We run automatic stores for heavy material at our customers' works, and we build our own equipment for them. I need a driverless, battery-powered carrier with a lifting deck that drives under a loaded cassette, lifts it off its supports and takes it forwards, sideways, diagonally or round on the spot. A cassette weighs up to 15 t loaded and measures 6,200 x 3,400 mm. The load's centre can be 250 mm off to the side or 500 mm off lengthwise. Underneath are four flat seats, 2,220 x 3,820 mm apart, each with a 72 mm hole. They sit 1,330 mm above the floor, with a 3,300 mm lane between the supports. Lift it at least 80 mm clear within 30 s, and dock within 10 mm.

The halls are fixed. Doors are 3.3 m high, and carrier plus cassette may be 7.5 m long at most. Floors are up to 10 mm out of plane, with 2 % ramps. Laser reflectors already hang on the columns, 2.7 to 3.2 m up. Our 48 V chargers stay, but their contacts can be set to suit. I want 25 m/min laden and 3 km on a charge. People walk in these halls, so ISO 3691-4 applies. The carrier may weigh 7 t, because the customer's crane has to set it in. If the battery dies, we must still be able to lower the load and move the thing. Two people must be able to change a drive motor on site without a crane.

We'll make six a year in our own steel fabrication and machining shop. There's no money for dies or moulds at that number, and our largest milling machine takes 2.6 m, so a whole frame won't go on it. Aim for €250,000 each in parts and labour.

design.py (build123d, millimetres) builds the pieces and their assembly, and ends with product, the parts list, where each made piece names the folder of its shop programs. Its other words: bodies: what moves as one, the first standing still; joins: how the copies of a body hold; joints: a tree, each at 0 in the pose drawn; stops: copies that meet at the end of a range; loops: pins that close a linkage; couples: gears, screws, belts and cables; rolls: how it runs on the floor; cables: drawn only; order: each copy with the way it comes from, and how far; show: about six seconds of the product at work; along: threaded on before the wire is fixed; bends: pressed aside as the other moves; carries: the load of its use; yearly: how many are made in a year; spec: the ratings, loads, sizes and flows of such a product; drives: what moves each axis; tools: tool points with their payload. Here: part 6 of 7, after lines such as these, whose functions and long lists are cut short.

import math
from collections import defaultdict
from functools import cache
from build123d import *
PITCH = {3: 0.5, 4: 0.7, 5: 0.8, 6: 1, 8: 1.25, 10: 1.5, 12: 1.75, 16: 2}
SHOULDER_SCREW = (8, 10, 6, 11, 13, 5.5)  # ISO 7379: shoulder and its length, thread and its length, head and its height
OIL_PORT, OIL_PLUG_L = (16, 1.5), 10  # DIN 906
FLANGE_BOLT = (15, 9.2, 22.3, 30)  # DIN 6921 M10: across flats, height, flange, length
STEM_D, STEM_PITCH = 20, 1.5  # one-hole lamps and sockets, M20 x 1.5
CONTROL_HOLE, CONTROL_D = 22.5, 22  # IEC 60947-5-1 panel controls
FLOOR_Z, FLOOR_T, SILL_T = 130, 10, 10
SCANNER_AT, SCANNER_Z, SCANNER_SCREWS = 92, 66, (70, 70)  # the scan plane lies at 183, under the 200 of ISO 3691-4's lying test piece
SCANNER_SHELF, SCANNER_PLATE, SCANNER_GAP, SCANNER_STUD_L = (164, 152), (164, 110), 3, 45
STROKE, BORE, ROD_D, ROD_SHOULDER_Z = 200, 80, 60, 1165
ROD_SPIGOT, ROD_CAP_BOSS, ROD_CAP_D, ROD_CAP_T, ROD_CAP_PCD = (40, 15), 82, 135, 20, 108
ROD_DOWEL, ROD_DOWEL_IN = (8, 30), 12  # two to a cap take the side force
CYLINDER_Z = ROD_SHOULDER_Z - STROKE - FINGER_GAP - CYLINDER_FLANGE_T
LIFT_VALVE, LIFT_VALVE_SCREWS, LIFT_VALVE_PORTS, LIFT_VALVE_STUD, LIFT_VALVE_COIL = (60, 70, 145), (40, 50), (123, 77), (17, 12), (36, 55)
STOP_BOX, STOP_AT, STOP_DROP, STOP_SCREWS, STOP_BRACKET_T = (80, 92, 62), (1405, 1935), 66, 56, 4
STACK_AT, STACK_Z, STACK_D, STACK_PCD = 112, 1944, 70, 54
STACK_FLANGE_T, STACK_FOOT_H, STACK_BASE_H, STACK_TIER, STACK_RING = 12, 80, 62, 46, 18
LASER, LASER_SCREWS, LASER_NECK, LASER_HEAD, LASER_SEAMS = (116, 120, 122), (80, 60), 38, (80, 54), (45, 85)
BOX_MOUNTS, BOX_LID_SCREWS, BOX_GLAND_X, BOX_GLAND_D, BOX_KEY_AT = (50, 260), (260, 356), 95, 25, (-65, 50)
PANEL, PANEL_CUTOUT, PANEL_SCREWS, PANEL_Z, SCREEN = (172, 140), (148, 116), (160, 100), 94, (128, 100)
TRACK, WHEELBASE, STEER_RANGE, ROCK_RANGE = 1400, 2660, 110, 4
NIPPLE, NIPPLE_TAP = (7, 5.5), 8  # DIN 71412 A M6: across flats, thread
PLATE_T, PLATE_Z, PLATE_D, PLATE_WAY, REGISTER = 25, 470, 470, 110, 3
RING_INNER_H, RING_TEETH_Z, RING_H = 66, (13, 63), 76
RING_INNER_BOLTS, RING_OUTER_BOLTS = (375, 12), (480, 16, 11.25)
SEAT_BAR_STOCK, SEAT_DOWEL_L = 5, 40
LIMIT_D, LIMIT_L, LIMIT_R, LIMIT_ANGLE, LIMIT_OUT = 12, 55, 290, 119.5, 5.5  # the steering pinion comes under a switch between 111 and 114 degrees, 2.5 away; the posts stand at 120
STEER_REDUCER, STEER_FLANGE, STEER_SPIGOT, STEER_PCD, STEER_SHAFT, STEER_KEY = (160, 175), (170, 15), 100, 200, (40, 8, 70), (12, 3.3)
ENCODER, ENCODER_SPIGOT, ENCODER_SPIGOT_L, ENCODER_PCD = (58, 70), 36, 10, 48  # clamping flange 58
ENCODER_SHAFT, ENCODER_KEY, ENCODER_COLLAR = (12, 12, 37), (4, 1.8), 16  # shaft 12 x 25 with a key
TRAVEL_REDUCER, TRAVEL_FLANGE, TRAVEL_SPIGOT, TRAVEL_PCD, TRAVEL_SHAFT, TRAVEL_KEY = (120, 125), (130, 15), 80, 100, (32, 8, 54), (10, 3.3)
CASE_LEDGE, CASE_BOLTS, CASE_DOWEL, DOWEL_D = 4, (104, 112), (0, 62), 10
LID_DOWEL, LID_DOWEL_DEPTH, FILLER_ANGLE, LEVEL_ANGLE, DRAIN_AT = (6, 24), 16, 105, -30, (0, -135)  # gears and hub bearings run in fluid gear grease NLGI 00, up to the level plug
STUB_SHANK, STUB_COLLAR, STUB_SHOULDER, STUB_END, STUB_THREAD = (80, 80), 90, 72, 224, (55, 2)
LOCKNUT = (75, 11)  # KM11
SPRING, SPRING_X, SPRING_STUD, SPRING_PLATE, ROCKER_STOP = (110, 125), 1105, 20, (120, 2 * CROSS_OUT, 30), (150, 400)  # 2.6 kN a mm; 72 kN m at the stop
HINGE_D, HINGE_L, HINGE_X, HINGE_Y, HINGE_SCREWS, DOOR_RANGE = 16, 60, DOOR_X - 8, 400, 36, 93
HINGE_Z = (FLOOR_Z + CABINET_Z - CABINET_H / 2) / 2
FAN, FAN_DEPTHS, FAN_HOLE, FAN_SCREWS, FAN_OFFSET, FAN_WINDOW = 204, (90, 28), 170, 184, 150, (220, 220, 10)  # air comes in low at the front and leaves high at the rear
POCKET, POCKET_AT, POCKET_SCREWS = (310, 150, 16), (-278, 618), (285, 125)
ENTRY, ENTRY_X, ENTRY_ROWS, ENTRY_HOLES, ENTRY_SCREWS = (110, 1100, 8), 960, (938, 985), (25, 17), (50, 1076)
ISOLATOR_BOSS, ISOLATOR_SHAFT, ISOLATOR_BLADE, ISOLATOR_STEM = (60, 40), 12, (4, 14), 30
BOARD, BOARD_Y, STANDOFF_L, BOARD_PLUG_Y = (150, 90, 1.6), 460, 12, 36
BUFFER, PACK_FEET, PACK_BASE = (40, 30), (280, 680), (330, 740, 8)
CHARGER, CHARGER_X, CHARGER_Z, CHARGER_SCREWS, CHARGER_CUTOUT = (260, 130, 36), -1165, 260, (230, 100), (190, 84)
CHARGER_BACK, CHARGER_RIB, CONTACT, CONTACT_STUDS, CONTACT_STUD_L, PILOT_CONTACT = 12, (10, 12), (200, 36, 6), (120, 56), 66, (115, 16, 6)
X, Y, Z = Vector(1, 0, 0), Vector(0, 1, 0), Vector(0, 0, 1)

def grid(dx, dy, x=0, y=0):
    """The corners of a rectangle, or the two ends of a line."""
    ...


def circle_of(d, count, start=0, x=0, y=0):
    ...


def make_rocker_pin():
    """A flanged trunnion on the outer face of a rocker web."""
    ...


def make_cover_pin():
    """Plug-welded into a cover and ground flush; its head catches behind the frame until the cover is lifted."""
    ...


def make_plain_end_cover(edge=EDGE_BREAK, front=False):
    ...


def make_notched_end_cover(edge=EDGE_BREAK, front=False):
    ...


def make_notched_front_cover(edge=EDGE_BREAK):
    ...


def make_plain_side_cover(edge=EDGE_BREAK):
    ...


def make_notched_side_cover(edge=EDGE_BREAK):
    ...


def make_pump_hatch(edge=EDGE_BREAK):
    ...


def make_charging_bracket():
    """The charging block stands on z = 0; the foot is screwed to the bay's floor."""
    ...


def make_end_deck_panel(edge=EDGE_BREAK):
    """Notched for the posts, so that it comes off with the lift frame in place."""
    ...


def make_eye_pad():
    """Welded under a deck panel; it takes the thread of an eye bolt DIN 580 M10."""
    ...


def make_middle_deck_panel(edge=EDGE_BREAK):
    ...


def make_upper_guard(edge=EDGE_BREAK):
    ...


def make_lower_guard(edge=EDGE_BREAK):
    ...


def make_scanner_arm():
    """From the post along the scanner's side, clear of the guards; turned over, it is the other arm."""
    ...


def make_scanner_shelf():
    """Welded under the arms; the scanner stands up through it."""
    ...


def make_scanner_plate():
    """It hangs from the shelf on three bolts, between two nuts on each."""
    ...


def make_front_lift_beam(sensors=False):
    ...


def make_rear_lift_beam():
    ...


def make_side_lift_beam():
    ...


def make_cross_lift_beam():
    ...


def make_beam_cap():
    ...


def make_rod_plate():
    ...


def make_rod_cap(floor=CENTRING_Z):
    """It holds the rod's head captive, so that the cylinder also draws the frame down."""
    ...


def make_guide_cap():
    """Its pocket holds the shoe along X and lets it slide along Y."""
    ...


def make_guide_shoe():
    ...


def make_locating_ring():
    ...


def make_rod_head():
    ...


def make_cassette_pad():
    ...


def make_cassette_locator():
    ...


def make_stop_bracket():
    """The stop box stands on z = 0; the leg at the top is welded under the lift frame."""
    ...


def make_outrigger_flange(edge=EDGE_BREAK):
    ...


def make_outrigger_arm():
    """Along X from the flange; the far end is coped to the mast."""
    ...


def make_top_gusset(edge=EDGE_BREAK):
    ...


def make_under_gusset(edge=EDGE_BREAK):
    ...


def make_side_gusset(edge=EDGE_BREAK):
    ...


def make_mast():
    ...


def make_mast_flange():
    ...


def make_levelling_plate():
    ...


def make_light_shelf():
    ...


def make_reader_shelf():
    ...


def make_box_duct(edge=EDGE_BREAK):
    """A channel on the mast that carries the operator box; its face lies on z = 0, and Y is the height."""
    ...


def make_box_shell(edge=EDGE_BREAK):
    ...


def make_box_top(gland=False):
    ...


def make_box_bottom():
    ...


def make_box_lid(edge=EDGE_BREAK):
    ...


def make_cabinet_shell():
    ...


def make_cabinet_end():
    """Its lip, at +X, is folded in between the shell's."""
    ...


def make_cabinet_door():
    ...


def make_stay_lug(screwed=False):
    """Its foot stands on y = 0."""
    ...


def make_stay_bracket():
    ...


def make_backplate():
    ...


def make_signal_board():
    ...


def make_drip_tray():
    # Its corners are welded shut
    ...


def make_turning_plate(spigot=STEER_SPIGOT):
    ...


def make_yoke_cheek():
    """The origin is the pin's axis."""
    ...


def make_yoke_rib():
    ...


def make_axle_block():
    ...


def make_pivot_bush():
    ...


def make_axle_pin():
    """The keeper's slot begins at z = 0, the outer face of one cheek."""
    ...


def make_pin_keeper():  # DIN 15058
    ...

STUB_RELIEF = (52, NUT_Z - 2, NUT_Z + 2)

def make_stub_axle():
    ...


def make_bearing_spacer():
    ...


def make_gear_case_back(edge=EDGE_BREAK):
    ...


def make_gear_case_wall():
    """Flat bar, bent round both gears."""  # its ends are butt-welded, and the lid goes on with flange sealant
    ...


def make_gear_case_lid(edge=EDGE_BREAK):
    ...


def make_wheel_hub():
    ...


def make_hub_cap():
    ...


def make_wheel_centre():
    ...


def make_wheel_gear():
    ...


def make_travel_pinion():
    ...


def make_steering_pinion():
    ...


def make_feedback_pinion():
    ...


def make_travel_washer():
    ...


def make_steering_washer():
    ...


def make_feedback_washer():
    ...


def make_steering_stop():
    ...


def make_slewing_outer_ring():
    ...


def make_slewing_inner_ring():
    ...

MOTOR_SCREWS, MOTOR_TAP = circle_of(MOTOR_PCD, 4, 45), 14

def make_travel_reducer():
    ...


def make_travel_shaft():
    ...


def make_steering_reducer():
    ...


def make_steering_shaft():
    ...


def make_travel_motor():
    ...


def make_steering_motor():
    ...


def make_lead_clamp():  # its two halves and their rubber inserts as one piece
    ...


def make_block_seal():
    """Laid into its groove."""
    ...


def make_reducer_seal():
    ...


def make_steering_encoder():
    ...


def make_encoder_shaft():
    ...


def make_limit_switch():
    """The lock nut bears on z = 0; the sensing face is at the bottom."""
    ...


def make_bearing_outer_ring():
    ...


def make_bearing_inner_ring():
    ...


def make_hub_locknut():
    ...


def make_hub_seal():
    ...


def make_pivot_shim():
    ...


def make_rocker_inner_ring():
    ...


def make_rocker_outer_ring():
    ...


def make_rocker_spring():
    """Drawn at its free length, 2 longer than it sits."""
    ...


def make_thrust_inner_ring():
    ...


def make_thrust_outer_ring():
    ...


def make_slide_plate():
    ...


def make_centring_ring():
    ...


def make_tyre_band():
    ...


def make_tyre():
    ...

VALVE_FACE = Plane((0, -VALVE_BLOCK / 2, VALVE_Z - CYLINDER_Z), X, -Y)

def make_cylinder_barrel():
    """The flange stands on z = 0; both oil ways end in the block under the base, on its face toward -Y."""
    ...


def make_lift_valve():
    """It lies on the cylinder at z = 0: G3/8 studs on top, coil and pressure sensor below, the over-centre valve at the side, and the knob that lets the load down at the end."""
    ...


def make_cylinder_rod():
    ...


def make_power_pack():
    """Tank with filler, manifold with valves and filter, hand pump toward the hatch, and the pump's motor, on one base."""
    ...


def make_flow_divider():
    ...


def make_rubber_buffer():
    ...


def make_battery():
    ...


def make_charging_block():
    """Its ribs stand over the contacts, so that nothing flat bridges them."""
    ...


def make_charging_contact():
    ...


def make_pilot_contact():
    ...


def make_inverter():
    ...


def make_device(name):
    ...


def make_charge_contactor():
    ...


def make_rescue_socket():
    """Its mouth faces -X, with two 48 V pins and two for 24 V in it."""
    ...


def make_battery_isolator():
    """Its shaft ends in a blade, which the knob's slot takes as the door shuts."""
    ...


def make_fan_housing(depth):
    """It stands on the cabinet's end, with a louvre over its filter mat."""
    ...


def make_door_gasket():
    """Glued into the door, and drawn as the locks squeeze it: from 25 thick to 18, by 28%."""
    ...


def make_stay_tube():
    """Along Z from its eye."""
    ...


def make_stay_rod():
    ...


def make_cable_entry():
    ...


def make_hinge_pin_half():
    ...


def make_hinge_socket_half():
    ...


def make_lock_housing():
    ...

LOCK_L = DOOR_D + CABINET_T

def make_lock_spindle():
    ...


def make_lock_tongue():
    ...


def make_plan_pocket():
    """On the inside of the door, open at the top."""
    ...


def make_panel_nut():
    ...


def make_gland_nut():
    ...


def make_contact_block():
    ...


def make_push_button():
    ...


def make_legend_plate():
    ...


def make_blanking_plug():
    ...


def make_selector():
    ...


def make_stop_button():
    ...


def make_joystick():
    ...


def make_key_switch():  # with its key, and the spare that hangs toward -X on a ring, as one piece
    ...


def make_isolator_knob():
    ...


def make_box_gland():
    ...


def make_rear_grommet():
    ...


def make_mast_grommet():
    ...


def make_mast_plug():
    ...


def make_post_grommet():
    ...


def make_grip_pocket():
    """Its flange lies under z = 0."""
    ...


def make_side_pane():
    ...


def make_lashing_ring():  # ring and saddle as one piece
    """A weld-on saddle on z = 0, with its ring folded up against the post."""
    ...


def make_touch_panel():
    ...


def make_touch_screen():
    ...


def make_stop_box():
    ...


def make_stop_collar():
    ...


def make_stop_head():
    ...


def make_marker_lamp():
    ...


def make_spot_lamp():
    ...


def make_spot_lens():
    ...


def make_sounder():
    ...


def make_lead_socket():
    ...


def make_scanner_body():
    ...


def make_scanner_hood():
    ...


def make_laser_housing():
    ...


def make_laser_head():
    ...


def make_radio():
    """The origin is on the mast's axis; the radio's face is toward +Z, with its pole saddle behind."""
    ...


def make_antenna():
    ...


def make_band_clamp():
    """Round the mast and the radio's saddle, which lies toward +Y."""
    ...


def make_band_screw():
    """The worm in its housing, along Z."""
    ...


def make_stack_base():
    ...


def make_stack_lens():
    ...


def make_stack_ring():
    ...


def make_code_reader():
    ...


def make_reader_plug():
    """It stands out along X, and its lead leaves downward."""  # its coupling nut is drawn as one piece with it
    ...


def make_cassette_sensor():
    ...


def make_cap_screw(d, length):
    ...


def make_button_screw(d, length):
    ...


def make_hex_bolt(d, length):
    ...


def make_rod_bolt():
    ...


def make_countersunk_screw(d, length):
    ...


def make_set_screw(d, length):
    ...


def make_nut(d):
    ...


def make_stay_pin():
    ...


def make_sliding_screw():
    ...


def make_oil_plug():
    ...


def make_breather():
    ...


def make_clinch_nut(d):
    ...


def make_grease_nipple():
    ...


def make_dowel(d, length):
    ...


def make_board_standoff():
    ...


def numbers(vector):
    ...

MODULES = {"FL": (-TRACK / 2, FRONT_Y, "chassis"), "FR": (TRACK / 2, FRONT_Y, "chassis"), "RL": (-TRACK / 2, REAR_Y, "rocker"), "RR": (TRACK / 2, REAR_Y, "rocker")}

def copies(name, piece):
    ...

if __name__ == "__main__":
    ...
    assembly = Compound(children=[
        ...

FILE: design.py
        *copies("Notched front cover", make_notched_front_cover()),  # Notched front cover
        *copies("Plain end cover", make_plain_end_cover()),  # Plain end cover
        *copies("Notched end cover", make_notched_end_cover()),  # Notched end cover
        *copies("Plain side cover", make_plain_side_cover()),  # Plain side cover
        *copies("Notched side cover", make_notched_side_cover()),  # Notched side cover
        *copies("Pump hatch", make_pump_hatch()),  # Pump hatch
        *copies("Cover pin", make_cover_pin()),  # Cover pin
        *copies("Charging bracket", make_charging_bracket()),  # Charging bracket
        *copies("End deck panel", make_end_deck_panel()),  # End deck panel
        *copies("Middle deck panel", make_middle_deck_panel()),  # Middle deck panel
        *copies("Eye pad", make_eye_pad()),  # Eye pad
        *copies("Upper guard", make_upper_guard()),  # Upper guard
        *copies("Lower guard", make_lower_guard()),  # Lower guard
        *copies("Scanner shelf", make_scanner_shelf()),  # Scanner shelf
        *copies("Scanner arm", make_scanner_arm()),  # Scanner arm
        *copies("Scanner plate", make_scanner_plate()),  # Scanner plate
        *copies("Front lift beam", make_front_lift_beam()),  # Front lift beam
        *copies("Rear lift beam", make_rear_lift_beam()),  # Rear lift beam
        *copies("Side lift beam", make_side_lift_beam()),  # Side lift beam
        *copies("Cross lift beam", make_cross_lift_beam()),  # Cross lift beam
        *copies("Beam cap", make_beam_cap()),  # Beam cap
        *copies("Rod plate", make_rod_plate()),  # Rod plate
        *copies("Rod cap", make_rod_cap()),  # Rod cap
        *copies("Guide cap", make_guide_cap()),  # Guide cap
        *copies("Guide shoe", make_guide_shoe()),  # Guide shoe
        *copies("Locating ring", make_locating_ring()),  # Locating ring
        *copies("Rod head", make_rod_head()),  # Rod head
        *copies("Stop bracket", make_stop_bracket()),  # Stop bracket
        *copies("Cassette pad", make_cassette_pad()),  # Cassette pad
        *copies("Cassette locator", make_cassette_locator()),  # Cassette locator
        *copies("Outrigger flange", make_outrigger_flange()),  # Outrigger flange
        *copies("Outrigger arm", make_outrigger_arm()),  # Outrigger arm
        *copies("Top gusset", make_top_gusset()),  # Top gusset
        *copies("Under gusset", make_under_gusset()),  # Under gusset
        *copies("Side gusset", make_side_gusset()),  # Side gusset
        *copies("Mast", make_mast()),  # Mast
        *copies("Mast flange", make_mast_flange()),  # Mast flange
        *copies("Levelling plate", make_levelling_plate()),  # Levelling plate
        *copies("Light shelf", make_light_shelf()),  # Light shelf
        *copies("Reader shelf", make_reader_shelf()),  # Reader shelf
        *copies("Box duct", make_box_duct()),  # Box duct
        *copies("Box shell", make_box_shell()),  # Box shell
        *copies("Box top", make_box_top()),  # Box top
        *copies("Box bottom", make_box_bottom()),  # Box bottom
        *copies("Box lid", make_box_lid()),  # Box lid
        *copies("Cabinet shell", make_cabinet_shell()),  # Cabinet shell
        *copies("Cabinet end", make_cabinet_end()),  # Cabinet end
        *copies("Cabinet door", make_cabinet_door()),  # Cabinet door
        *copies("Stay lug", make_stay_lug()),  # Stay lug
        *copies("Stay bracket", make_stay_bracket()),  # Stay bracket
        *copies("Backplate", make_backplate()),  # Backplate
        *copies("Signal board", make_signal_board()),  # Signal board
        *copies("Drip tray", make_drip_tray()),  # Drip tray
        *copies("Turning plate", make_turning_plate()),  # Turning plate
        *copies("Yoke cheek", make_yoke_cheek()),  # Yoke cheek
        *copies("Yoke rib", make_yoke_rib()),  # Yoke rib
        *copies("Axle block", make_axle_block()),  # Axle block
        *copies("Gear case back", make_gear_case_back()),  # Gear case back
        *copies("Gear case wall", make_gear_case_wall()),  # Gear case wall
        *copies("Gear case lid", make_gear_case_lid()),  # Gear case lid
        *copies("Pivot bush", make_pivot_bush()),  # Pivot bush
        *copies("Axle pin", make_axle_pin()),  # Axle pin
        *copies("Rocker pin", make_rocker_pin()),  # Rocker pin
        *copies("Stub axle", make_stub_axle()),  # Stub axle
        *copies("Pin keeper", make_pin_keeper()),  # Pin keeper
        *copies("Travel washer", make_travel_washer()),  # Travel washer
        *copies("Steering washer", make_steering_washer()),  # Steering washer
        *copies("Feedback washer", make_feedback_washer()),  # Feedback washer
        *copies("Wheel hub", make_wheel_hub()),  # Wheel hub
        *copies("Bearing spacer", make_bearing_spacer()),  # Bearing spacer
        *copies("Hub cap", make_hub_cap()),  # Hub cap
        *copies("Steering stop", make_steering_stop()),  # Steering stop
        *copies("Wheel centre", make_wheel_centre()),  # Wheel centre
        *copies("Wheel gear", make_wheel_gear()),  # Wheel gear
        *copies("Travel pinion", make_travel_pinion()),  # Travel pinion
        *copies("Steering pinion", make_steering_pinion()),  # Steering pinion
        *copies("Feedback pinion", make_feedback_pinion()),  # Feedback pinion
        *copies("Slewing outer ring", make_slewing_outer_ring()),  # Slewing outer ring
        *copies("Slewing inner ring", make_slewing_inner_ring()),  # Slewing inner ring
        *copies("Travel reducer", make_travel_reducer()),  # Travel reducer
        *copies("Travel motor", make_travel_motor()),  # Travel motor
        *copies("Travel shaft", make_travel_shaft()),  # Travel shaft
        *copies("Steering reducer", make_steering_reducer()),  # Steering reducer
        *copies("Steering motor", make_steering_motor()),  # Steering motor
        *copies("Steering shaft", make_steering_shaft()),  # Steering shaft
        *copies("Steering encoder", make_steering_encoder()),  # Steering encoder
        *copies("Encoder shaft", make_encoder_shaft()),  # Encoder shaft
        *copies("Limit switch", make_limit_switch()),  # Limit switch
        *copies("Bearing cup", make_bearing_outer_ring()),  # Bearing cup
        *copies("Bearing cone", make_bearing_inner_ring()),  # Bearing cone
        *copies("Grease nipple", make_grease_nipple()),  # Grease nipple
        *copies("Hub locknut", make_hub_locknut()),  # Hub locknut
        *copies("Hub seal", make_hub_seal()),  # Hub seal
        *copies("Block seal", make_block_seal()),  # Block seal
        *copies("Reducer seal", make_reducer_seal()),  # Reducer seal
        *copies("Lead clamp", make_lead_clamp()),  # Lead clamp
        *copies("Oil plug", make_oil_plug()),  # Oil plug
        *copies("Breather", make_breather()),  # Breather
        *copies("Pivot shim", make_pivot_shim()),  # Pivot shim
        *copies("Rocker outer ring", make_rocker_outer_ring()),  # Rocker outer ring
        *copies("Rocker inner ring", make_rocker_inner_ring()),  # Rocker inner ring
        *copies("Rocker spring", make_rocker_spring()),  # Rocker spring
        *copies("Tyre band", make_tyre_band()),  # Tyre band
        *copies("Tyre", make_tyre()),  # Tyre
        *copies("Cylinder barrel", make_cylinder_barrel()),  # Cylinder barrel
        *copies("Cylinder rod", make_cylinder_rod()),  # Cylinder rod
        *copies("Lift valve", make_lift_valve()),  # Lift valve
        *copies("Thrust inner ring", make_thrust_inner_ring()),  # Thrust inner ring
        *copies("Thrust outer ring", make_thrust_outer_ring()),  # Thrust outer ring
        *copies("Centring ring", make_centring_ring()),  # Centring ring
        *copies("Slide plate", make_slide_plate()),  # Slide plate
        *copies("Rod bolt", make_rod_bolt()),  # Rod bolt
        *copies("Power pack", make_power_pack()),  # Power pack
        *copies("Flow divider", make_flow_divider()),  # Flow divider
        *copies("Rubber buffer", make_rubber_buffer()),  # Rubber buffer
        *copies("Battery", make_battery()),  # Battery
        *copies("Charging block", make_charging_block()),  # Charging block
        *copies("Charging contact", make_charging_contact()),  # Charging contact
        *copies("Pilot contact", make_pilot_contact()),  # Pilot contact
        *copies("Charge contactor", make_charge_contactor()),  # Charge contactor
        *copies("Rescue socket", make_rescue_socket()),  # Rescue socket
        *copies("Battery isolator", make_battery_isolator()),  # Battery isolator
        *copies("Travel inverter", make_inverter()),  # Travel inverter
        *copies("Steering inverter", make_inverter()),  # Steering inverter
        *copies("Pump inverter", make_inverter()),  # Pump inverter
        *copies("Main contactor", make_device("Main contactor")),  # Main contactor
        *copies("Fuse block", make_device("Fuse block")),  # Fuse block
        *copies("Converter", make_device("Converter")),  # Converter
        *copies("Control fuse block", make_device("Control fuse block")),  # Control fuse block
        *copies("Brake relay", make_device("Brake relay")),  # Brake relay
        *copies("Safety controller", make_device("Safety controller")),  # Safety controller
        *copies("Vehicle controller", make_device("Vehicle controller")),  # Vehicle controller
        *copies("Ethernet switch", make_device("Ethernet switch")),  # Ethernet switch
        *copies("Navigation computer", make_device("Navigation computer")),  # Navigation computer
        *copies("Cable entry", make_cable_entry()),  # Cable entry
        *copies("Filter fan", make_fan_housing(FAN_DEPTHS[0])),  # Filter fan
        *copies("Exit filter", make_fan_housing(FAN_DEPTHS[1])),  # Exit filter
        *copies("Door gasket", make_door_gasket()),  # Door gasket
        *copies("Stay tube", make_stay_tube()),  # Stay tube
        *copies("Stay rod", make_stay_rod()),  # Stay rod
        *copies("Stay pin", make_stay_pin()),  # Stay pin
        *copies("Board standoff", make_board_standoff()),  # Board standoff
        *copies("Hinge pin half", make_hinge_pin_half()),  # Hinge pin half
        *copies("Hinge socket half", make_hinge_socket_half()),  # Hinge socket half
        *copies("Lock housing", make_lock_housing()),  # Lock housing
        *copies("Lock spindle", make_lock_spindle()),  # Lock spindle
        *copies("Lock tongue", make_lock_tongue()),  # Lock tongue
        *copies("Plan pocket", make_plan_pocket()),  # Plan pocket
        *copies("Panel nut", make_panel_nut()),  # Panel nut
        *copies("Gland nut", make_gland_nut()),  # Gland nut
        *copies("Contact block", make_contact_block()),  # Contact block
        *copies("Legend plate", make_legend_plate()),  # Legend plate
        *copies("White button", make_push_button()),  # White button
        *copies("Red button", make_push_button()),  # Red button
        *copies("Amber button", make_push_button()),  # Amber button
        *copies("Green button", make_push_button()),  # Green button
        *copies("Blue button", make_push_button()),  # Blue button
        *copies("Blanking plug", make_blanking_plug()),  # Blanking plug
        *copies("Selector", make_selector()),  # Selector
        *copies("Lift selector", make_selector()),  # Lift selector
        *copies("Stop button", make_stop_button()),  # Stop button
        *copies("Joystick", make_joystick()),  # Joystick
        *copies("Key switch", make_key_switch()),  # Key switch
        *copies("Isolator knob", make_isolator_knob()),  # Isolator knob
        *copies("Box gland", make_box_gland()),  # Box gland
        *copies("Mast grommet", make_mast_grommet()),  # Mast grommet
        *copies("Post grommet", make_post_grommet()),  # Post grommet
        *copies("Rear grommet", make_rear_grommet()),  # Rear grommet
        *copies("Mast plug", make_mast_plug()),  # Mast plug
        *copies("Grip pocket", make_grip_pocket()),  # Grip pocket
        *copies("Side pane", make_side_pane()),  # Side pane
        *copies("Lashing ring", make_lashing_ring()),  # Lashing ring
        *copies("Touch panel", make_touch_panel()),  # Touch panel
        *copies("Touch screen", make_touch_screen()),  # Touch screen
        *copies("Stop box", make_stop_box()),  # Stop box
        *copies("Stop collar", make_stop_collar()),  # Stop collar
        *copies("Stop head", make_stop_head()),  # Stop head
        *copies("Marker lamp", make_marker_lamp()),  # Marker lamp
        *copies("Spot lamp", make_spot_lamp()),  # Spot lamp
        *copies("Spot lens", make_spot_lens()),  # Spot lens
        *copies("Sounder", make_sounder()),  # Sounder
        *copies("Lead socket", make_lead_socket()),  # Lead socket
        *copies("Scanner body", make_scanner_body()),  # Scanner body
        *copies("Scanner hood", make_scanner_hood()),  # Scanner hood

        *copies("Laser housing", make_laser_housing()),  # Laser housing
        *copies("Laser head", make_laser_head()),  # Laser head
        *copies("Radio", make_radio()),  # Radio
        *copies("Antenna", make_antenna()),  # Antenna
        *copies("Band clamp", make_band_clamp()),  # Band clamp
        *copies("Band screw", make_band_screw()),  # Band screw
        *copies("Stack base", make_stack_base()),  # Stack base
        *copies("Stack ring", make_stack_ring()),  # Stack ring
        *copies("Green lens", make_stack_lens()),  # Green lens
        *copies("Amber lens", make_stack_lens()),  # Amber lens
        *copies("Red lens", make_stack_lens()),  # Red lens
        *copies("Code reader", make_code_reader()),  # Code reader
        *copies("Reader plug", make_reader_plug()),  # Reader plug
        *copies("Cassette sensor", make_cassette_sensor()),  # Cassette sensor
        *copies("Button screw M5x10", make_button_screw(5, 10)),  # Button screw M5x10
        *copies("Button screw M5x16", make_button_screw(5, 16)),  # Button screw M5x16
        *copies("Button screw M6x10", make_button_screw(6, 10)),  # Button screw M6x10
        *copies("Button screw M8x12", make_button_screw(8, 12)),  # Button screw M8x12
        *copies("Button screw M8x16", make_button_screw(8, 16)),  # Button screw M8x16
        *copies("Sliding screw", make_sliding_screw()),  # Sliding screw
        *copies("Cap screw M3x6", make_cap_screw(3, 6)),  # Cap screw M3x6
        *copies("Cap screw M4x8", make_cap_screw(4, 8)),  # Cap screw M4x8
        *copies("Cap screw M4x12", make_cap_screw(4, 12)),  # Cap screw M4x12
        *copies("Cap screw M4x16", make_cap_screw(4, 16)),  # Cap screw M4x16
        *copies("Cap screw M5x16", make_cap_screw(5, 16)),  # Cap screw M5x16
        *copies("Cap screw M5x20", make_cap_screw(5, 20)),  # Cap screw M5x20
        *copies("Cap screw M6x16", make_cap_screw(6, 16)),  # Cap screw M6x16
        *copies("Cap screw M6x20", make_cap_screw(6, 20)),  # Cap screw M6x20
        *copies("Cap screw M8x16", make_cap_screw(8, 16)),  # Cap screw M8x16
        *copies("Cap screw M8x20", make_cap_screw(8, 20)),  # Cap screw M8x20
        *copies("Cap screw M8x35", make_cap_screw(8, 35)),  # Cap screw M8x35
        *copies("Cap screw M8x160", make_cap_screw(8, 160)),  # Cap screw M8x160
        *copies("Cap screw M10x20", make_cap_screw(10, 20)),  # Cap screw M10x20
        *copies("Cap screw M10x25", make_cap_screw(10, 25)),  # Cap screw M10x25
        *copies("Cap screw M10x35", make_cap_screw(10, 35)),  # Cap screw M10x35
        *copies("Cap screw M10x50", make_cap_screw(10, 50)),  # Cap screw M10x50
        *copies("Cap screw M12x40", make_cap_screw(12, 40)),  # Cap screw M12x40
        *copies("Cap screw M12x45", make_cap_screw(12, 45)),  # Cap screw M12x45
        *copies("Cap screw M16x35", make_cap_screw(16, 35)),  # Cap screw M16x35
        *copies("Cap screw M16x40", make_cap_screw(16, 40)),  # Cap screw M16x40
        *copies("Cap screw M16x50", make_cap_screw(16, 50)),  # Cap screw M16x50
        *copies("Cap screw M16x70", make_cap_screw(16, 70)),  # Cap screw M16x70
        *copies("Cap screw M16x150", make_cap_screw(16, 150)),  # Cap screw M16x150
        *copies("Countersunk screw M6x16", make_countersunk_screw(6, 16)),  # Countersunk screw M6x16
        *copies("Countersunk screw M6x25", make_countersunk_screw(6, 25)),  # Countersunk screw M6x25
        *copies("Hex bolt M6x45", make_hex_bolt(6, SCANNER_STUD_L)),  # Hex bolt M6x45
        *copies("Hex bolt M10x80", make_hex_bolt(10, 80)),  # Hex bolt M10x80
        *copies("Hex bolt M12x30", make_hex_bolt(12, 30)),  # Hex bolt M12x30
        *copies("Hex bolt M12x35", make_hex_bolt(12, 35)),  # Hex bolt M12x35
        *copies("Set screw M10x12", make_set_screw(10, 12)),  # Set screw M10x12
        *copies("Nut M6", make_nut(6)),  # Nut M6
        *copies("Nut M10", make_nut(10)),  # Nut M10
        *copies("Clinch nut M5", make_clinch_nut(5)),  # Clinch nut M5
        *copies("Clinch nut M6", make_clinch_nut(6)),  # Clinch nut M6
        *copies("Case dowel", make_dowel(DOWEL_D, 30)),  # Case dowel
        *copies("Lid dowel", make_dowel(*LID_DOWEL)),  # Lid dowel
        *copies("Seat dowel", make_dowel(DOWEL_D, SEAT_DOWEL_L)),  # Seat dowel
        *copies("Rod dowel", make_dowel(*ROD_DOWEL)),  # Rod dowel
    ])

S355, S235, DC01, C45, CRMO = "structural steel S355", "mild steel S235", "steel DC01", "steel C45", "alloy steel 42CrMo4"
CASE_STEEL, BRONZE = "case-hardening steel 16MnCr5", "phosphor bronze"
BLUE, DECK_GREY, LIGHT_GREY, YELLOW, BLACK = "#142d86 paint", "#3c4048 paint", "#dfe3df paint", "#e8b818 paint", "black paint"
ZINC, STEEL = "zinc steel", "steel"
SLEWING_RING = "slewing ring, sealed four-point ball bearing 330 x 550 x 76, outer gear 108 teeth of module 5"
TRAVEL_GEARMOTOR = "planetary gear motor 40:1, 330 N m, 590 N m peak, 10 kN on its shaft: AC servo motor 48 V 1.2 kW 4 N m with safety encoder and 24 V 12 W spring brake of 2.5 N m with latching hand release"
STEERING_GEARMOTOR = "planetary gear motor 120:1, 800 N m, 17 kN on its shaft: AC servo motor 48 V 1.2 kW 4 N m with encoder and 24 V 12 W spring brake of 2.5 N m with latching hand release"
ENCODER_UNIT = "multiturn absolute safety encoder 58 mm, PL d, clamping flange, keyed shaft 12 x 25 with M4 end thread, CANopen Safety, 24 V"
HUB_BEARING = "taper roller bearing 30212, 60 x 110 x 23.75"
ROCKER_BEARING_UNIT, THRUST_UNIT = "spherical plain bearing GE60-UK, 60 x 90 x 44, PTFE lined", "axial spherical plain bearing GE25-AW, 25 x 62 x 22.5, PTFE lined"
TYRE = "polyurethane press-on tyre 405/200-305, 5200 kg"
CYLINDER = "hydraulic cylinder 80/60 x 200, double-acting, front flange, 160 bar, with a 240 mm rod guide, a valve face and end switches"
CHARGER_UNIT = "charging contact plate 48 V 200 A, two poles between ribs and a pilot, with M8 brass inserts"
GAS_STAY = "damped gas traction spring 8/18, 200 stroke, 100 N, with 8 mm eyes"
DOOR_HINGE, DOOR_LOCK = "barrel hinge 16 x 120", "quarter-turn lock 22 mm, double bit, with friction seal"
TOUCH_PANEL, STOP_STATION = "touch panel 5.7 inch, 24 V 8 W, with M4 brass inserts", "emergency stop station, 40 mm head, 2 NC"
SPOT_LAMP, STACK_LIGHT = "blue LED spot lamp 24 V 10 W, M20 stem", "LED stack light 70 mm, three tiers, 24 V 6 W"
SAFETY_SCANNER, NAVIGATION_LASER = "safety laser scanner 270 degrees, 24 V 8 W", "reflector navigation laser 360 degrees, 24 V 36 W"
RADIO_UNIT, BAND_CLAMP = "outdoor Wi-Fi radio with two antennas and pole saddle, 24 V 15 W", "worm drive band clamp 12 mm, 130 to 150"


def made(folder, material, finish, **more):
    return {"folder": folder, "material": material, "finish": finish, **more}


def bought(name, finish, material, grams, threads=None, **more):
    return {"bought": name, "finish": finish, "material": material, "grams": grams, **({"threads": threads} if threads else {}), **more}


def thread(male, d, pitch, start, run):
    return {"male": male, "d": d, "pitch": pitch, "from": numbers(start), "to": numbers(Vector(start) + run)}


def tapped_holes(d, points, z, depth):
    return [thread(False, d, PITCH[d], (x, y, z), Z * depth) for x, y in points]


def stem(d=CONTROL_D, length=14):
    return [thread(True, d, STEM_PITCH, (0, 0, 0), -Z * length)]


def nut(d, length):
    return [thread(False, d, STEM_PITCH, (0, 0, 0), Z * length)]


def steered(*angles):
    return {f"{name} steering": angle for name, angle in zip(MODULES, angles)}


SPIN = math.degrees(math.atan2(WHEELBASE, TRACK))  # wheels square to the diagonals
# The load's centre lies within the diamond of 300 to either side and 600 to either end. The front pair takes 73 % of the roll moment, so a tyre carries at most
# 3900 kg at rest, 4450 in a sideways brake stop, and 4850 if the floor is also 10 out of plane
PAYLOAD = 15000

product = {
    "name": "Omnidirectional heavy load AGV, 15 t",
    "yearly": 6,
    "pieces": {
        "Corner post": made("corner_post", S355, BLUE),
        "Scanner post": made("scanner_post", S355, BLUE),
        "Post cap": made("post_cap", S355, BLUE),
        "Post foot": made("post_foot", S355, BLUE),
        "Towing lug": made("towing_lug", S355, BLUE),
        "Side web": made("side_web", S355, BLUE),
        "Side top flange": made("side_top_flange", S355, BLUE),
        "Side bottom flange": made("side_bottom_flange", S355, BLUE),
        "End web": made("end_web", S355, BLUE),
        "End top flange": made("end_top_flange", S355, BLUE),
        "End bottom flange": made("end_bottom_flange", S355, BLUE),
        "Girder rib": made("girder_rib", S355, BLUE),
        "Outrigger pad": made("outrigger_pad", S355, BLUE),
        "Outrigger packer": made("outrigger_packer", S355, BLUE),
        "End upright": made("end_upright", S355, BLUE),
        "Front cross web": made("front_cross_web", S355, BLUE),
        "Rear cross web": made("rear_cross_web", S355, BLUE),
        "Rear cross flange": made("rear_cross_flange", S355, BLUE),
        "Hanger pad": made("hanger_pad", S355, BLUE),
        "Bulkhead": made("bulkhead", S355, BLUE),
        "Bulkhead flange": made("bulkhead_flange", S355, BLUE),
        "Cable shelf": made("cable_shelf", S235, BLUE),
        "Diaphragm": made("diaphragm", S355, BLUE),
        "Module seat": made("module_seat", S355, BLACK),
        "Seat bar": made("seat_bar", S355, BLUE),
        "Seat shim": made("seat_shim", DC01, ZINC),
        "Rocker hanger": made("rocker_hanger", S355, BLUE),
        "Rocker stop": made("rocker_stop", S355, BLUE),
        "Rocker web": made("rocker_web", S355, BLUE),
        "Rocker tube": made("rocker_tube", S355, BLUE),
        "Spring plate": made("spring_plate", S355, BLUE),
        "Bay floor": made("bay_floor", S355, BLUE),
        "Floor bearer": made("floor_bearer", S355, BLUE),
        "Sill": made("sill", S355, BLUE),
        "Mounting rail": made("mounting_rail", S235, BLUE),
        "Cover angle": made("cover_angle", S235, BLUE),
        "Guard angle": made("guard_angle", S235, BLUE),
        "Hatch angle": made("hatch_angle", S235, BLUE),
        "Plain front cover": made("plain_front_cover", S235, BLUE),
        "Notched front cover": made("notched_front_cover", S235, BLUE),
        "Plain end cover": made("plain_end_cover", S235, BLUE),
        "Notched end cover": made("notched_end_cover", S235, BLUE),
        "Plain side cover": made("plain_side_cover", S235, BLUE),
        "Notched side cover": made("notched_side_cover", S235, BLUE),
        "Pump hatch": made("pump_hatch", S235, BLUE),
        "Cover pin": made("cover_pin", S235, BLUE),
        "Charging bracket": made("charging_bracket", S235, BLUE),
        "End deck panel": made("end_deck_panel", S235, DECK_GREY),
        "Middle deck panel": made("middle_deck_panel", S235, DECK_GREY),
        "Eye pad": made("eye_pad", S235, DECK_GREY),
        "Upper guard": made("upper_guard", S355, YELLOW),
        "Lower guard": made("lower_guard", S355, YELLOW),
        "Scanner shelf": made("scanner_shelf", S355, YELLOW),
        "Scanner arm": made("scanner_arm", S355, YELLOW),
        "Scanner plate": made("scanner_plate", S355, YELLOW),
        "Front lift beam": made("front_lift_beam", S355, BLUE),
        "Rear lift beam": made("rear_lift_beam", S355, BLUE),
        "Side lift beam": made("side_lift_beam", S355, BLUE),
        "Cross lift beam": made("cross_lift_beam", S355, BLUE),
        "Beam cap": made("beam_cap", S355, BLUE),
        "Rod plate": made("rod_plate", S355, BLUE),
        "Rod cap": made("rod_cap", C45, BLUE),
        "Guide cap": made("guide_cap", C45, BLUE),
        "Guide shoe": made("guide_shoe", BRONZE, "bronze"),
        "Locating ring": made("locating_ring", C45, STEEL),
        "Rod head": made("rod_head", CRMO, STEEL),
        "Stop bracket": made("stop_bracket", S235, BLUE),
        "Cassette pad": made("cassette_pad", S355, ZINC),
        "Cassette locator": made("cassette_locator", C45, ZINC),
        "Outrigger flange": made("outrigger_flange", S235, BLUE),
        "Outrigger arm": made("outrigger_arm", S235, BLUE),
        "Top gusset": made("top_gusset", S235, BLUE),
        "Under gusset": made("under_gusset", S235, BLUE),
        "Side gusset": made("side_gusset", S235, BLUE),
        "Mast": made("mast", S235, BLUE),
        "Mast flange": made("mast_flange", S235, BLUE),
        "Levelling plate": made("levelling_plate", S235, BLUE),
        "Light shelf": made("light_shelf", S235, BLUE),
        "Reader shelf": made("reader_shelf", S235, BLUE),
        "Box duct": made("box_duct", S235, BLUE),
        "Box shell": made("box_shell", DC01, LIGHT_GREY),
        "Box top": made("box_top", DC01, LIGHT_GREY),
        "Box bottom": made("box_bottom", DC01, LIGHT_GREY),
        "Box lid": made("box_lid", DC01, LIGHT_GREY),
        "Cabinet shell": made("cabinet_shell", DC01, LIGHT_GREY),
        "Cabinet end": made("cabinet_end", DC01, LIGHT_GREY),
        "Cabinet door": made("cabinet_door", DC01, LIGHT_GREY),
        "Stay lug": made("stay_lug", DC01, LIGHT_GREY),
        "Stay bracket": made("stay_bracket", DC01, ZINC),
        "Backplate": made("backplate", S235, ZINC),
        "Signal board": made("signal_board", "FR4", "green plastic"),
        "Drip tray": made("drip_tray", S235, BLACK),
        "Turning plate": made("turning_plate", S355, BLACK),
        "Yoke cheek": made("yoke_cheek", S355, BLACK),
        "Yoke rib": made("yoke_rib", S355, BLACK),
        "Axle block": made("axle_block", S355, BLACK),
        "Gear case back": made("gear_case_back", S355, BLACK),
        "Gear case wall": made("gear_case_wall", S355, BLACK),
        "Gear case lid": made("gear_case_lid", S355, BLACK),
        "Pivot bush": made("pivot_bush", BRONZE, "bronze"),
        "Axle pin": made("axle_pin", CRMO, STEEL),
        "Rocker pin": made("rocker_pin", CRMO, STEEL),
        "Stub axle": made("stub_axle", CRMO, STEEL, threads=[thread(True, *STUB_THREAD, (0, 0, STUB_RELIEF[2]), Z * (STUB_END - STUB_RELIEF[2]))]),
        "Pin keeper": made("pin_keeper", S235, ZINC),
        "Travel washer": made("travel_washer", S235, ZINC),
        "Steering washer": made("steering_washer", S235, ZINC),
        "Feedback washer": made("feedback_washer", S235, ZINC),
        "Wheel hub": made("wheel_hub", C45, STEEL),
        "Bearing spacer": made("bearing_spacer", C45, STEEL),
        "Hub cap": made("hub_cap", C45, ZINC),
        "Steering stop": made("steering_stop", C45, ZINC),
        "Wheel centre": made("wheel_centre", "cast iron", "grey paint"),
        "Wheel gear": made("wheel_gear", CASE_STEEL, STEEL),
        "Travel pinion": made("travel_pinion", CASE_STEEL, STEEL),
        "Steering pinion": made("steering_pinion", CASE_STEEL, STEEL),
        "Feedback pinion": made("feedback_pinion", C45, STEEL),
        "Slewing outer ring": bought(SLEWING_RING, "steel", "alloy steel 42CrMo4", 32000, tapped_holes(16, circle_of(*RING_OUTER_BOLTS), RING_H, -34)),
        "Slewing inner ring": bought(SLEWING_RING, "steel", "alloy steel 42CrMo4", 30000),
        "Travel reducer": bought(TRAVEL_GEARMOTOR, "red paint", "steel", 8000, tapped_holes(8, circle_of(TRAVEL_PCD, 4, 45), 0, -18) + tapped_holes(8, MOTOR_SCREWS, -TRAVEL_REDUCER[1], MOTOR_TAP)),
        "Travel motor": bought(TRAVEL_GEARMOTOR, "black paint", "aluminium", 7500),
        "Travel shaft": bought(TRAVEL_GEARMOTOR, "steel", "steel", 900, tapped_holes(12, [(0, 0)], TRAVEL_SHAFT[2], -28)),
        "Steering reducer": bought(STEERING_GEARMOTOR, "red paint", "steel", 19000, tapped_holes(8, MOTOR_SCREWS, -STEER_REDUCER[1], MOTOR_TAP)),
        "Steering motor": bought(STEERING_GEARMOTOR, "black paint", "aluminium", 7500),
        "Steering shaft": bought(STEERING_GEARMOTOR, "steel", "steel", 1600, tapped_holes(12, [(0, 0)], STEER_SHAFT[2], -28)),
        "Steering encoder": bought(ENCODER_UNIT, "aluminium", "aluminium", 400, tapped_holes(4, circle_of(ENCODER_PCD, 3, 90), 0, -9)),
        "Encoder shaft": bought(ENCODER_UNIT, "steel", "stainless steel 303", 70, tapped_holes(4, [(0, 0)], ENCODER_SHAFT[2], -10)),
        "Limit switch": bought("inductive proximity switch M12 x 1, 24 V, flush, 4 mm range, with lock nut", "nickel", "brass", 35, [thread(True, LIMIT_D, 1, (0, 0, 0), -Z * (PLATE_T + LIMIT_OUT))]),
        "Bearing cup": bought(HUB_BEARING, "ground steel", "bearing steel 100Cr6", 290),
        "Bearing cone": bought(HUB_BEARING, "ground steel", "bearing steel 100Cr6 ring and rollers, pressed steel cage", 590),
        "Grease nipple": bought("cone-head grease nipple M6 x 1", "zinc steel", "zinc steel", 3, [thread(True, 6, PITCH[6], (0, 0, 0), -Z * NIPPLE[1])]),
        "Hub locknut": bought("self-locking bearing nut KM11, M55 x 2", "steel", "steel", 160, [thread(False, *STUB_THREAD, (0, 0, 0), Z * LOCKNUT[1])]),
        "Hub seal": bought("shaft seal DIN 3760 170 x 200 x 12", "black rubber", "rubber NBR", 150),
        "Block seal": bought("O-ring 162 x 2.5", "black rubber", "rubber NBR", 3),
        "Reducer seal": bought("O-ring 114 x 2.5", "black rubber", "rubber NBR", 2),
        "Lead clamp": bought("split cable entry frame for a 110 mm hole, with strain relief inserts for three 18 mm leads and one of 7", "black plastic", "PA6-GF30", 250),
        "Oil plug": bought("screw plug DIN 906 M16 x 1.5, with thread sealant", "zinc steel", "steel", 12, stem(OIL_PORT[0], OIL_PLUG_L)),
        "Breather": bought("filler plug M16 x 1.5 with breather valve", "brass", "brass", 40, stem(OIL_PORT[0], OIL_PLUG_L)),
        "Pivot shim": bought("shim rings DIN 988 60 x 75, pack of 3 mm", "steel", "spring steel", 37),
        "Rocker outer ring": bought(ROCKER_BEARING_UNIT, "steel", "bearing steel 100Cr6", 450),
        "Rocker inner ring": bought(ROCKER_BEARING_UNIT, "chrome", "bearing steel 100Cr6", 580),
        "Rocker spring": bought("elastomer spring buffer 110 x 125, 2.6 kN/mm, M12 stud", "red rubber", "polyurethane rubber 90 Shore A", 1600, [thread(True, 12, PITCH[12], (0, 0, 0), -Z * SPRING_STUD)]),
        "Tyre band": bought(TYRE, "steel", "steel", 15500),
        "Tyre": bought(TYRE, "#b07a45 plastic", "polyurethane 92 Shore A", 10600),
        "Cylinder barrel": bought(CYLINDER, "black paint", "steel", 20000, [thread(False, 8, PITCH[8], VALVE_FACE.from_local_coords(p), Y * 18) for p in grid(*LIFT_VALVE_SCREWS)]),
        "Cylinder rod": bought(CYLINDER, "chrome", "steel C45", 13000, tapped_holes(12, [(0, 0)], ROD_SHOULDER_Z - CYLINDER_Z + ROD_SPIGOT[1], -28)),
        "Lift valve": bought("flange-on load-holding block G3/8, 160 bar: over-centre valve, 24 V 20 W seat valve, pressure sensor and hand lowering screw", "aluminium", "aluminium", 2400),
        "Thrust inner ring": bought(THRUST_UNIT, "chrome", "bearing steel 100Cr6", 160),
        "Thrust outer ring": bought(THRUST_UNIT, "steel", "bearing steel 100Cr6", 210),
        "Centring ring": bought("foam ring 62 x 82 x 10.5", "black rubber", "polyurethane foam", 10),
        "Slide plate": bought("thrust washer 25 x 82 x 2.5, steel backed, PTFE faced", "grey plastic", "steel", 85),
        "Rod bolt": bought("hex flange bolt M10 x 30, class 8.8, zinc plated, DIN 6921, serrated", "zinc steel", "steel", 33, [thread(True, 10, PITCH[10], (0, 0, 0), -Z * FLANGE_BOLT[3])]),
        "Power pack": bought("hydraulic power pack, 48 V AC motor 3 kW, gear pump 12 L/min, 20 L tank, filter, relief 140 bar, 24 V four-way lowering valve with override, hand pump, pressure sensor", "dark grey paint", "steel", 71000),
        "Flow divider": bought("gear flow divider, four sections with phasing valves and a return gallery, G3/8", "aluminium", "aluminium", 9000),
        "Rubber buffer": bought("rubber buffer 40 x 30, M8 stud and M8 thread", "black rubber", "rubber NR", 90, [thread(True, 8, PITCH[8], (0, 0, 0), -Z * 13), *tapped_holes(8, [(0, 0)], BUFFER[1], -11)]),
        "Battery": bought("lithium iron phosphate battery 48 V 300 Ah, with management that the charger's pilot wakes, protection, thermistors, 400 A main fuse, 250 A charge fuse, plugs and service disconnect", "dark grey paint", "steel", 200000),
        "Charging block": bought(CHARGER_UNIT, "black plastic", "PA6-GF30 V0", 900, tapped_holes(8, grid(*CHARGER_SCREWS), 0, 16)),
        "Charging contact": bought(CHARGER_UNIT, "copper", "copper", 380, [thread(True, 10, PITCH[10], (x, 0, 20 - CONTACT_STUD_L), -Z * 20) for x, _ in grid(CONTACT_STUDS[0], 0)]),
        "Pilot contact": bought(CHARGER_UNIT, "copper", "copper", 20),
        "Charge contactor": bought("two-pole DC contactor 48 V 200 A, normally open, 24 V coil, with mirror contact, in a housing", "black plastic", "PC V0", 1800),
        "Rescue socket": bought("battery connector EN 1175, 48 V 160 A, with two 24 V 20 A auxiliary pins, on a foot", "grey plastic", "PA6 V0", 600),
        "Battery isolator": bought("two-pole DC load-break changeover isolator 48 V 400 A, I - 0 - II, shrouded, with door coupling shaft", "grey plastic", "PC V0", 2200),
        "Travel inverter": bought("twin AC servo inverter 48 V, 2 x 35 A, 90 A peak, with brake outputs on a 24 V inlet of their own, and safe torque off", "aluminium", "aluminium", 1600),
        "Steering inverter": bought("AC servo inverter 48 V, 35 A, 90 A peak, with a brake output on a 24 V inlet of its own, and safe torque off", "aluminium", "aluminium", 1600),
        "Pump inverter": bought("AC pump inverter 48 V, 90 A, 180 A peak", "aluminium", "aluminium", 1600),
        "Main contactor": bought("DC main contactor 48 V 400 A, 24 V coil, with precharge", "black plastic", "PC V0", 1500),
        "Fuse block": bought("fused DC distribution block 48 V: nine ways on one feed, a 25 A way on its own, and a 400 A return bar with a way for each", "black plastic", "PC V0", 1600),
        "Converter": bought("DC converter 48 V to 24 V, 800 W", "aluminium", "aluminium", 1700),
        "Control fuse block": bought("24 V 40 A distribution block with two feeds through diodes, twenty fused ways of 1 to 10 A and their returns", "grey plastic", "PC V0", 500),
        "Brake relay": bought("safety relay 24 V, PL e: two force-guided 10 A contacts in series, with suppressor and feedback contact", "yellow plastic", "PC V0", 350),
        "Safety controller": bought("safety controller 24 V, PL e, with speed and direction monitor for twelve encoders, CANopen Safety, Ethernet, and outputs for contactor and brake relay", "yellow plastic", "PC V0", 800),
        "Vehicle controller": bought("vehicle controller 24 V with CANopen, Ethernet and 32 inputs and outputs", "grey plastic", "PC V0", 900),
        "Ethernet switch": bought("Ethernet switch 24 V, eight ports", "blue plastic", "PC V0", 500),
        "Navigation computer": bought("fanless navigation computer 24 V 40 W", "aluminium", "aluminium", 2200),
        "Cable entry": bought("cable entry plate with 64 sealing and strain relief inserts, and M5 brass nuts", "grey plastic", "PA6-GF30 V0", 900, tapped_holes(5, grid(*ENTRY_SCREWS), 0, ENTRY[2])),
        "Filter fan": bought("filter fan 204 x 204, 24 V 12 W, 160 m3/h, IP54", "light grey plastic", "ABS V0", 1100),
        "Exit filter": bought("exit filter 204 x 204, IP54", "light grey plastic", "ABS V0", 350),
        "Door gasket": bought("self-adhesive foam gasket 8 x 25", "black rubber", "foam EPDM", 90),
        "Stay tube": bought(GAS_STAY, "black paint", "steel", 330),
        "Stay rod": bought(GAS_STAY, "chrome", "steel", 120),
        "Stay pin": bought("shoulder screw ISO 7379 8 x 10, M6", "blackened steel", "steel", 11, [thread(True, 6, PITCH[6], (0, 0, 0), -Z * SHOULDER_SCREW[3])]),
        "Board standoff": bought("hexagon standoff M3 x 12, male and female", "nickel", "brass", 3, [thread(True, 3, PITCH[3], (0, 0, 0), -Z * 6), *tapped_holes(3, [(0, 0)], STANDOFF_L, -7)]),
        "Hinge pin half": bought(DOOR_HINGE, "zinc steel", "steel", 130, [thread(False, 6, PITCH[6], (0, FLOOR_Z - HINGE_Z, z), Y * 12) for _, z in grid(0, HINGE_SCREWS, 0, -HINGE_L / 2)]),
        "Hinge socket half": bought(DOOR_HINGE, "light grey paint", "mild steel S235", 80),
        "Lock housing": bought(DOOR_LOCK, "black plastic", "zinc", 45, stem(CONTROL_D, LOCK_L)),
        "Lock spindle": bought(DOOR_LOCK, "chrome", "zinc", 25, tapped_holes(5, [(0, 0)], -LOCK_L - 3.5, 12)),
        "Lock tongue": bought("lock tongue 22 mm, 8 mm square", "zinc steel", "steel", 15),
        "Plan pocket": bought("pocket for wiring diagrams, with M5 brass inserts", "grey plastic", "PS", 250, tapped_holes(5, grid(*POCKET_SCREWS), 0, 11)),
        "Panel nut": bought("lock nut M22 x 1.5", "black plastic", "PA6", 3, nut(CONTROL_D, 6)),
        "Gland nut": bought("lock nut M25 x 1.5", "black plastic", "PA6", 4, nut(BOX_GLAND_D, 6)),
        "Contact block": bought("contact block with fixing collar for 22 mm controls, two contacts, 24 V", "grey plastic", "PA6", 35, nut(CONTROL_D, 14)),
        "Legend plate": bought("legend plate for 22 mm controls", "aluminium", "aluminium", 4),
        "White button": bought("lit push button head 22 mm, white, 24 V", "white plastic", "PC", 15, stem()),
        "Red button": bought("lit push button head 22 mm, red, 24 V", "red plastic", "PC", 15, stem()),
        "Amber button": bought("lit push button head 22 mm, amber, 24 V", "orange plastic", "PC", 15, stem()),
        "Green button": bought("lit push button head 22 mm, green, 24 V", "green plastic", "PC", 15, stem()),
        "Blue button": bought("lit push button head 22 mm, blue, 24 V", "#1c5fd0 plastic", "PC", 15, stem()),
        "Blanking plug": bought("blanking plug 22 mm", "black plastic", "PA6", 6, stem()),
        "Selector": bought("selector switch head 22 mm", "black plastic", "PA6", 20, stem()),
        "Lift selector": bought("selector switch head 22 mm, yellow, sprung to centre", "yellow plastic", "PA6", 20, stem()),
        "Stop button": bought("emergency stop head 22 mm, 40 mm mushroom, twist release", "red plastic", "PA6", 30, stem()),
        "Joystick": bought("joystick head 22 mm, four ways", "black plastic", "PA6", 40, stem()),
        "Key switch": bought("key switch head 22 mm, with two keys on a ring", "black plastic", "zinc", 60, stem()),
        "Isolator knob": bought("door coupling handle 22 mm for a load-break isolator, lockable", "dark grey plastic", "PA6", 60, stem(CONTROL_D, ISOLATOR_STEM)),
        "Box gland": bought("long-thread cable gland M25 x 1.5, cable 9 to 17 mm", "black plastic", "PA6", 20, stem(BOX_GLAND_D, 12)),
        "Mast grommet": bought("rubber grommet 25 x 21, 5.5 mm groove", "black rubber", "rubber EPDM", 4),
        "Post grommet": bought("rubber grommet 25 x 21, 10 mm groove", "black rubber", "rubber EPDM", 5),
        "Rear grommet": bought("rubber grommet 70 x 8, 8 mm groove", "black rubber", "rubber EPDM", 50),
        "Mast plug": bought("plug for round tube 130 x 4", "black plastic", "LDPE", 50, flexible=True),
        "Grip pocket": bought("recessed grip pocket 120 x 48, with a bonding flange", "black plastic", "ABS", 40),
        "Side pane": bought("smoked polycarbonate pane 3 mm, cut to size", "black plastic", "PC", 130),
        "Lashing ring": bought("weld-on lashing ring, 3000 daN", "#142d86 paint", "structural steel S355", 400),
        "Touch panel": bought(TOUCH_PANEL, "grey plastic", "PC-ABS", 800, tapped_holes(4, grid(*PANEL_SCREWS), 0, 7)),
        "Touch screen": bought(TOUCH_PANEL, "dark grey plastic", "glass", 40),
        "Stop box": bought(STOP_STATION, "grey plastic", "PC", 220, tapped_holes(5, grid(STOP_SCREWS, 0), 0, 15)),
        "Stop collar": bought(STOP_STATION, "yellow plastic", "PC", 10),
        "Stop head": bought(STOP_STATION, "red plastic", "PA6", 25),
        "Marker lamp": bought("LED marker lamp 24 V 3 W, M20 stem", "white plastic", "PC", 150, stem(STEM_D, 16)),
        "Spot lamp": bought(SPOT_LAMP, "black paint", "aluminium", 450, stem(STEM_D, 16)),
        "Spot lens": bought(SPOT_LAMP, "#9fb0d0 plastic", "PC", 40),
        "Sounder": bought("warning sounder 24 V 2 W, M20 stem", "black plastic", "ABS", 200, stem(STEM_D, 16)),
        "Lead socket": bought("keyed heavy-duty plug and socket, six poles, M20 stem", "light grey paint", "aluminium", 300, stem(STEM_D, 16)),
        "Scanner body": bought(SAFETY_SCANNER, "yellow paint", "aluminium", 1000, tapped_holes(5, grid(*SCANNER_SCREWS), 0, 10)),
        "Scanner hood": bought(SAFETY_SCANNER, "black plastic", "PC", 200),
        "Laser housing": bought(NAVIGATION_LASER, "#2a9fe0 paint", "aluminium", 1900, tapped_holes(6, grid(*LASER_SCREWS), 0, 12)),
        "Laser head": bought(NAVIGATION_LASER, "black plastic", "PC", 500),
        "Radio": bought(RADIO_UNIT, "#b4b6b8 paint", "aluminium", 2300),
        "Antenna": bought(RADIO_UNIT, "white plastic", "ASA", 150),
        "Band clamp": bought(BAND_CLAMP, "stainless steel", "stainless steel 304", 30, flexible=True),
        "Band screw": bought(BAND_CLAMP, "stainless steel", "stainless steel 304", 10),
        "Stack base": bought(STACK_LIGHT, "black plastic", "PA6", 200, tapped_holes(4, circle_of(STACK_PCD, 4, 45), 0, STACK_FLANGE_T)),
        "Stack ring": bought(STACK_LIGHT, "black plastic", "PA6", 30),
        "Green lens": bought(STACK_LIGHT, "#10c060 plastic", "PC", 70),
        "Amber lens": bought(STACK_LIGHT, "orange plastic", "PC", 70),
        "Red lens": bought(STACK_LIGHT, "red plastic", "PC", 70),
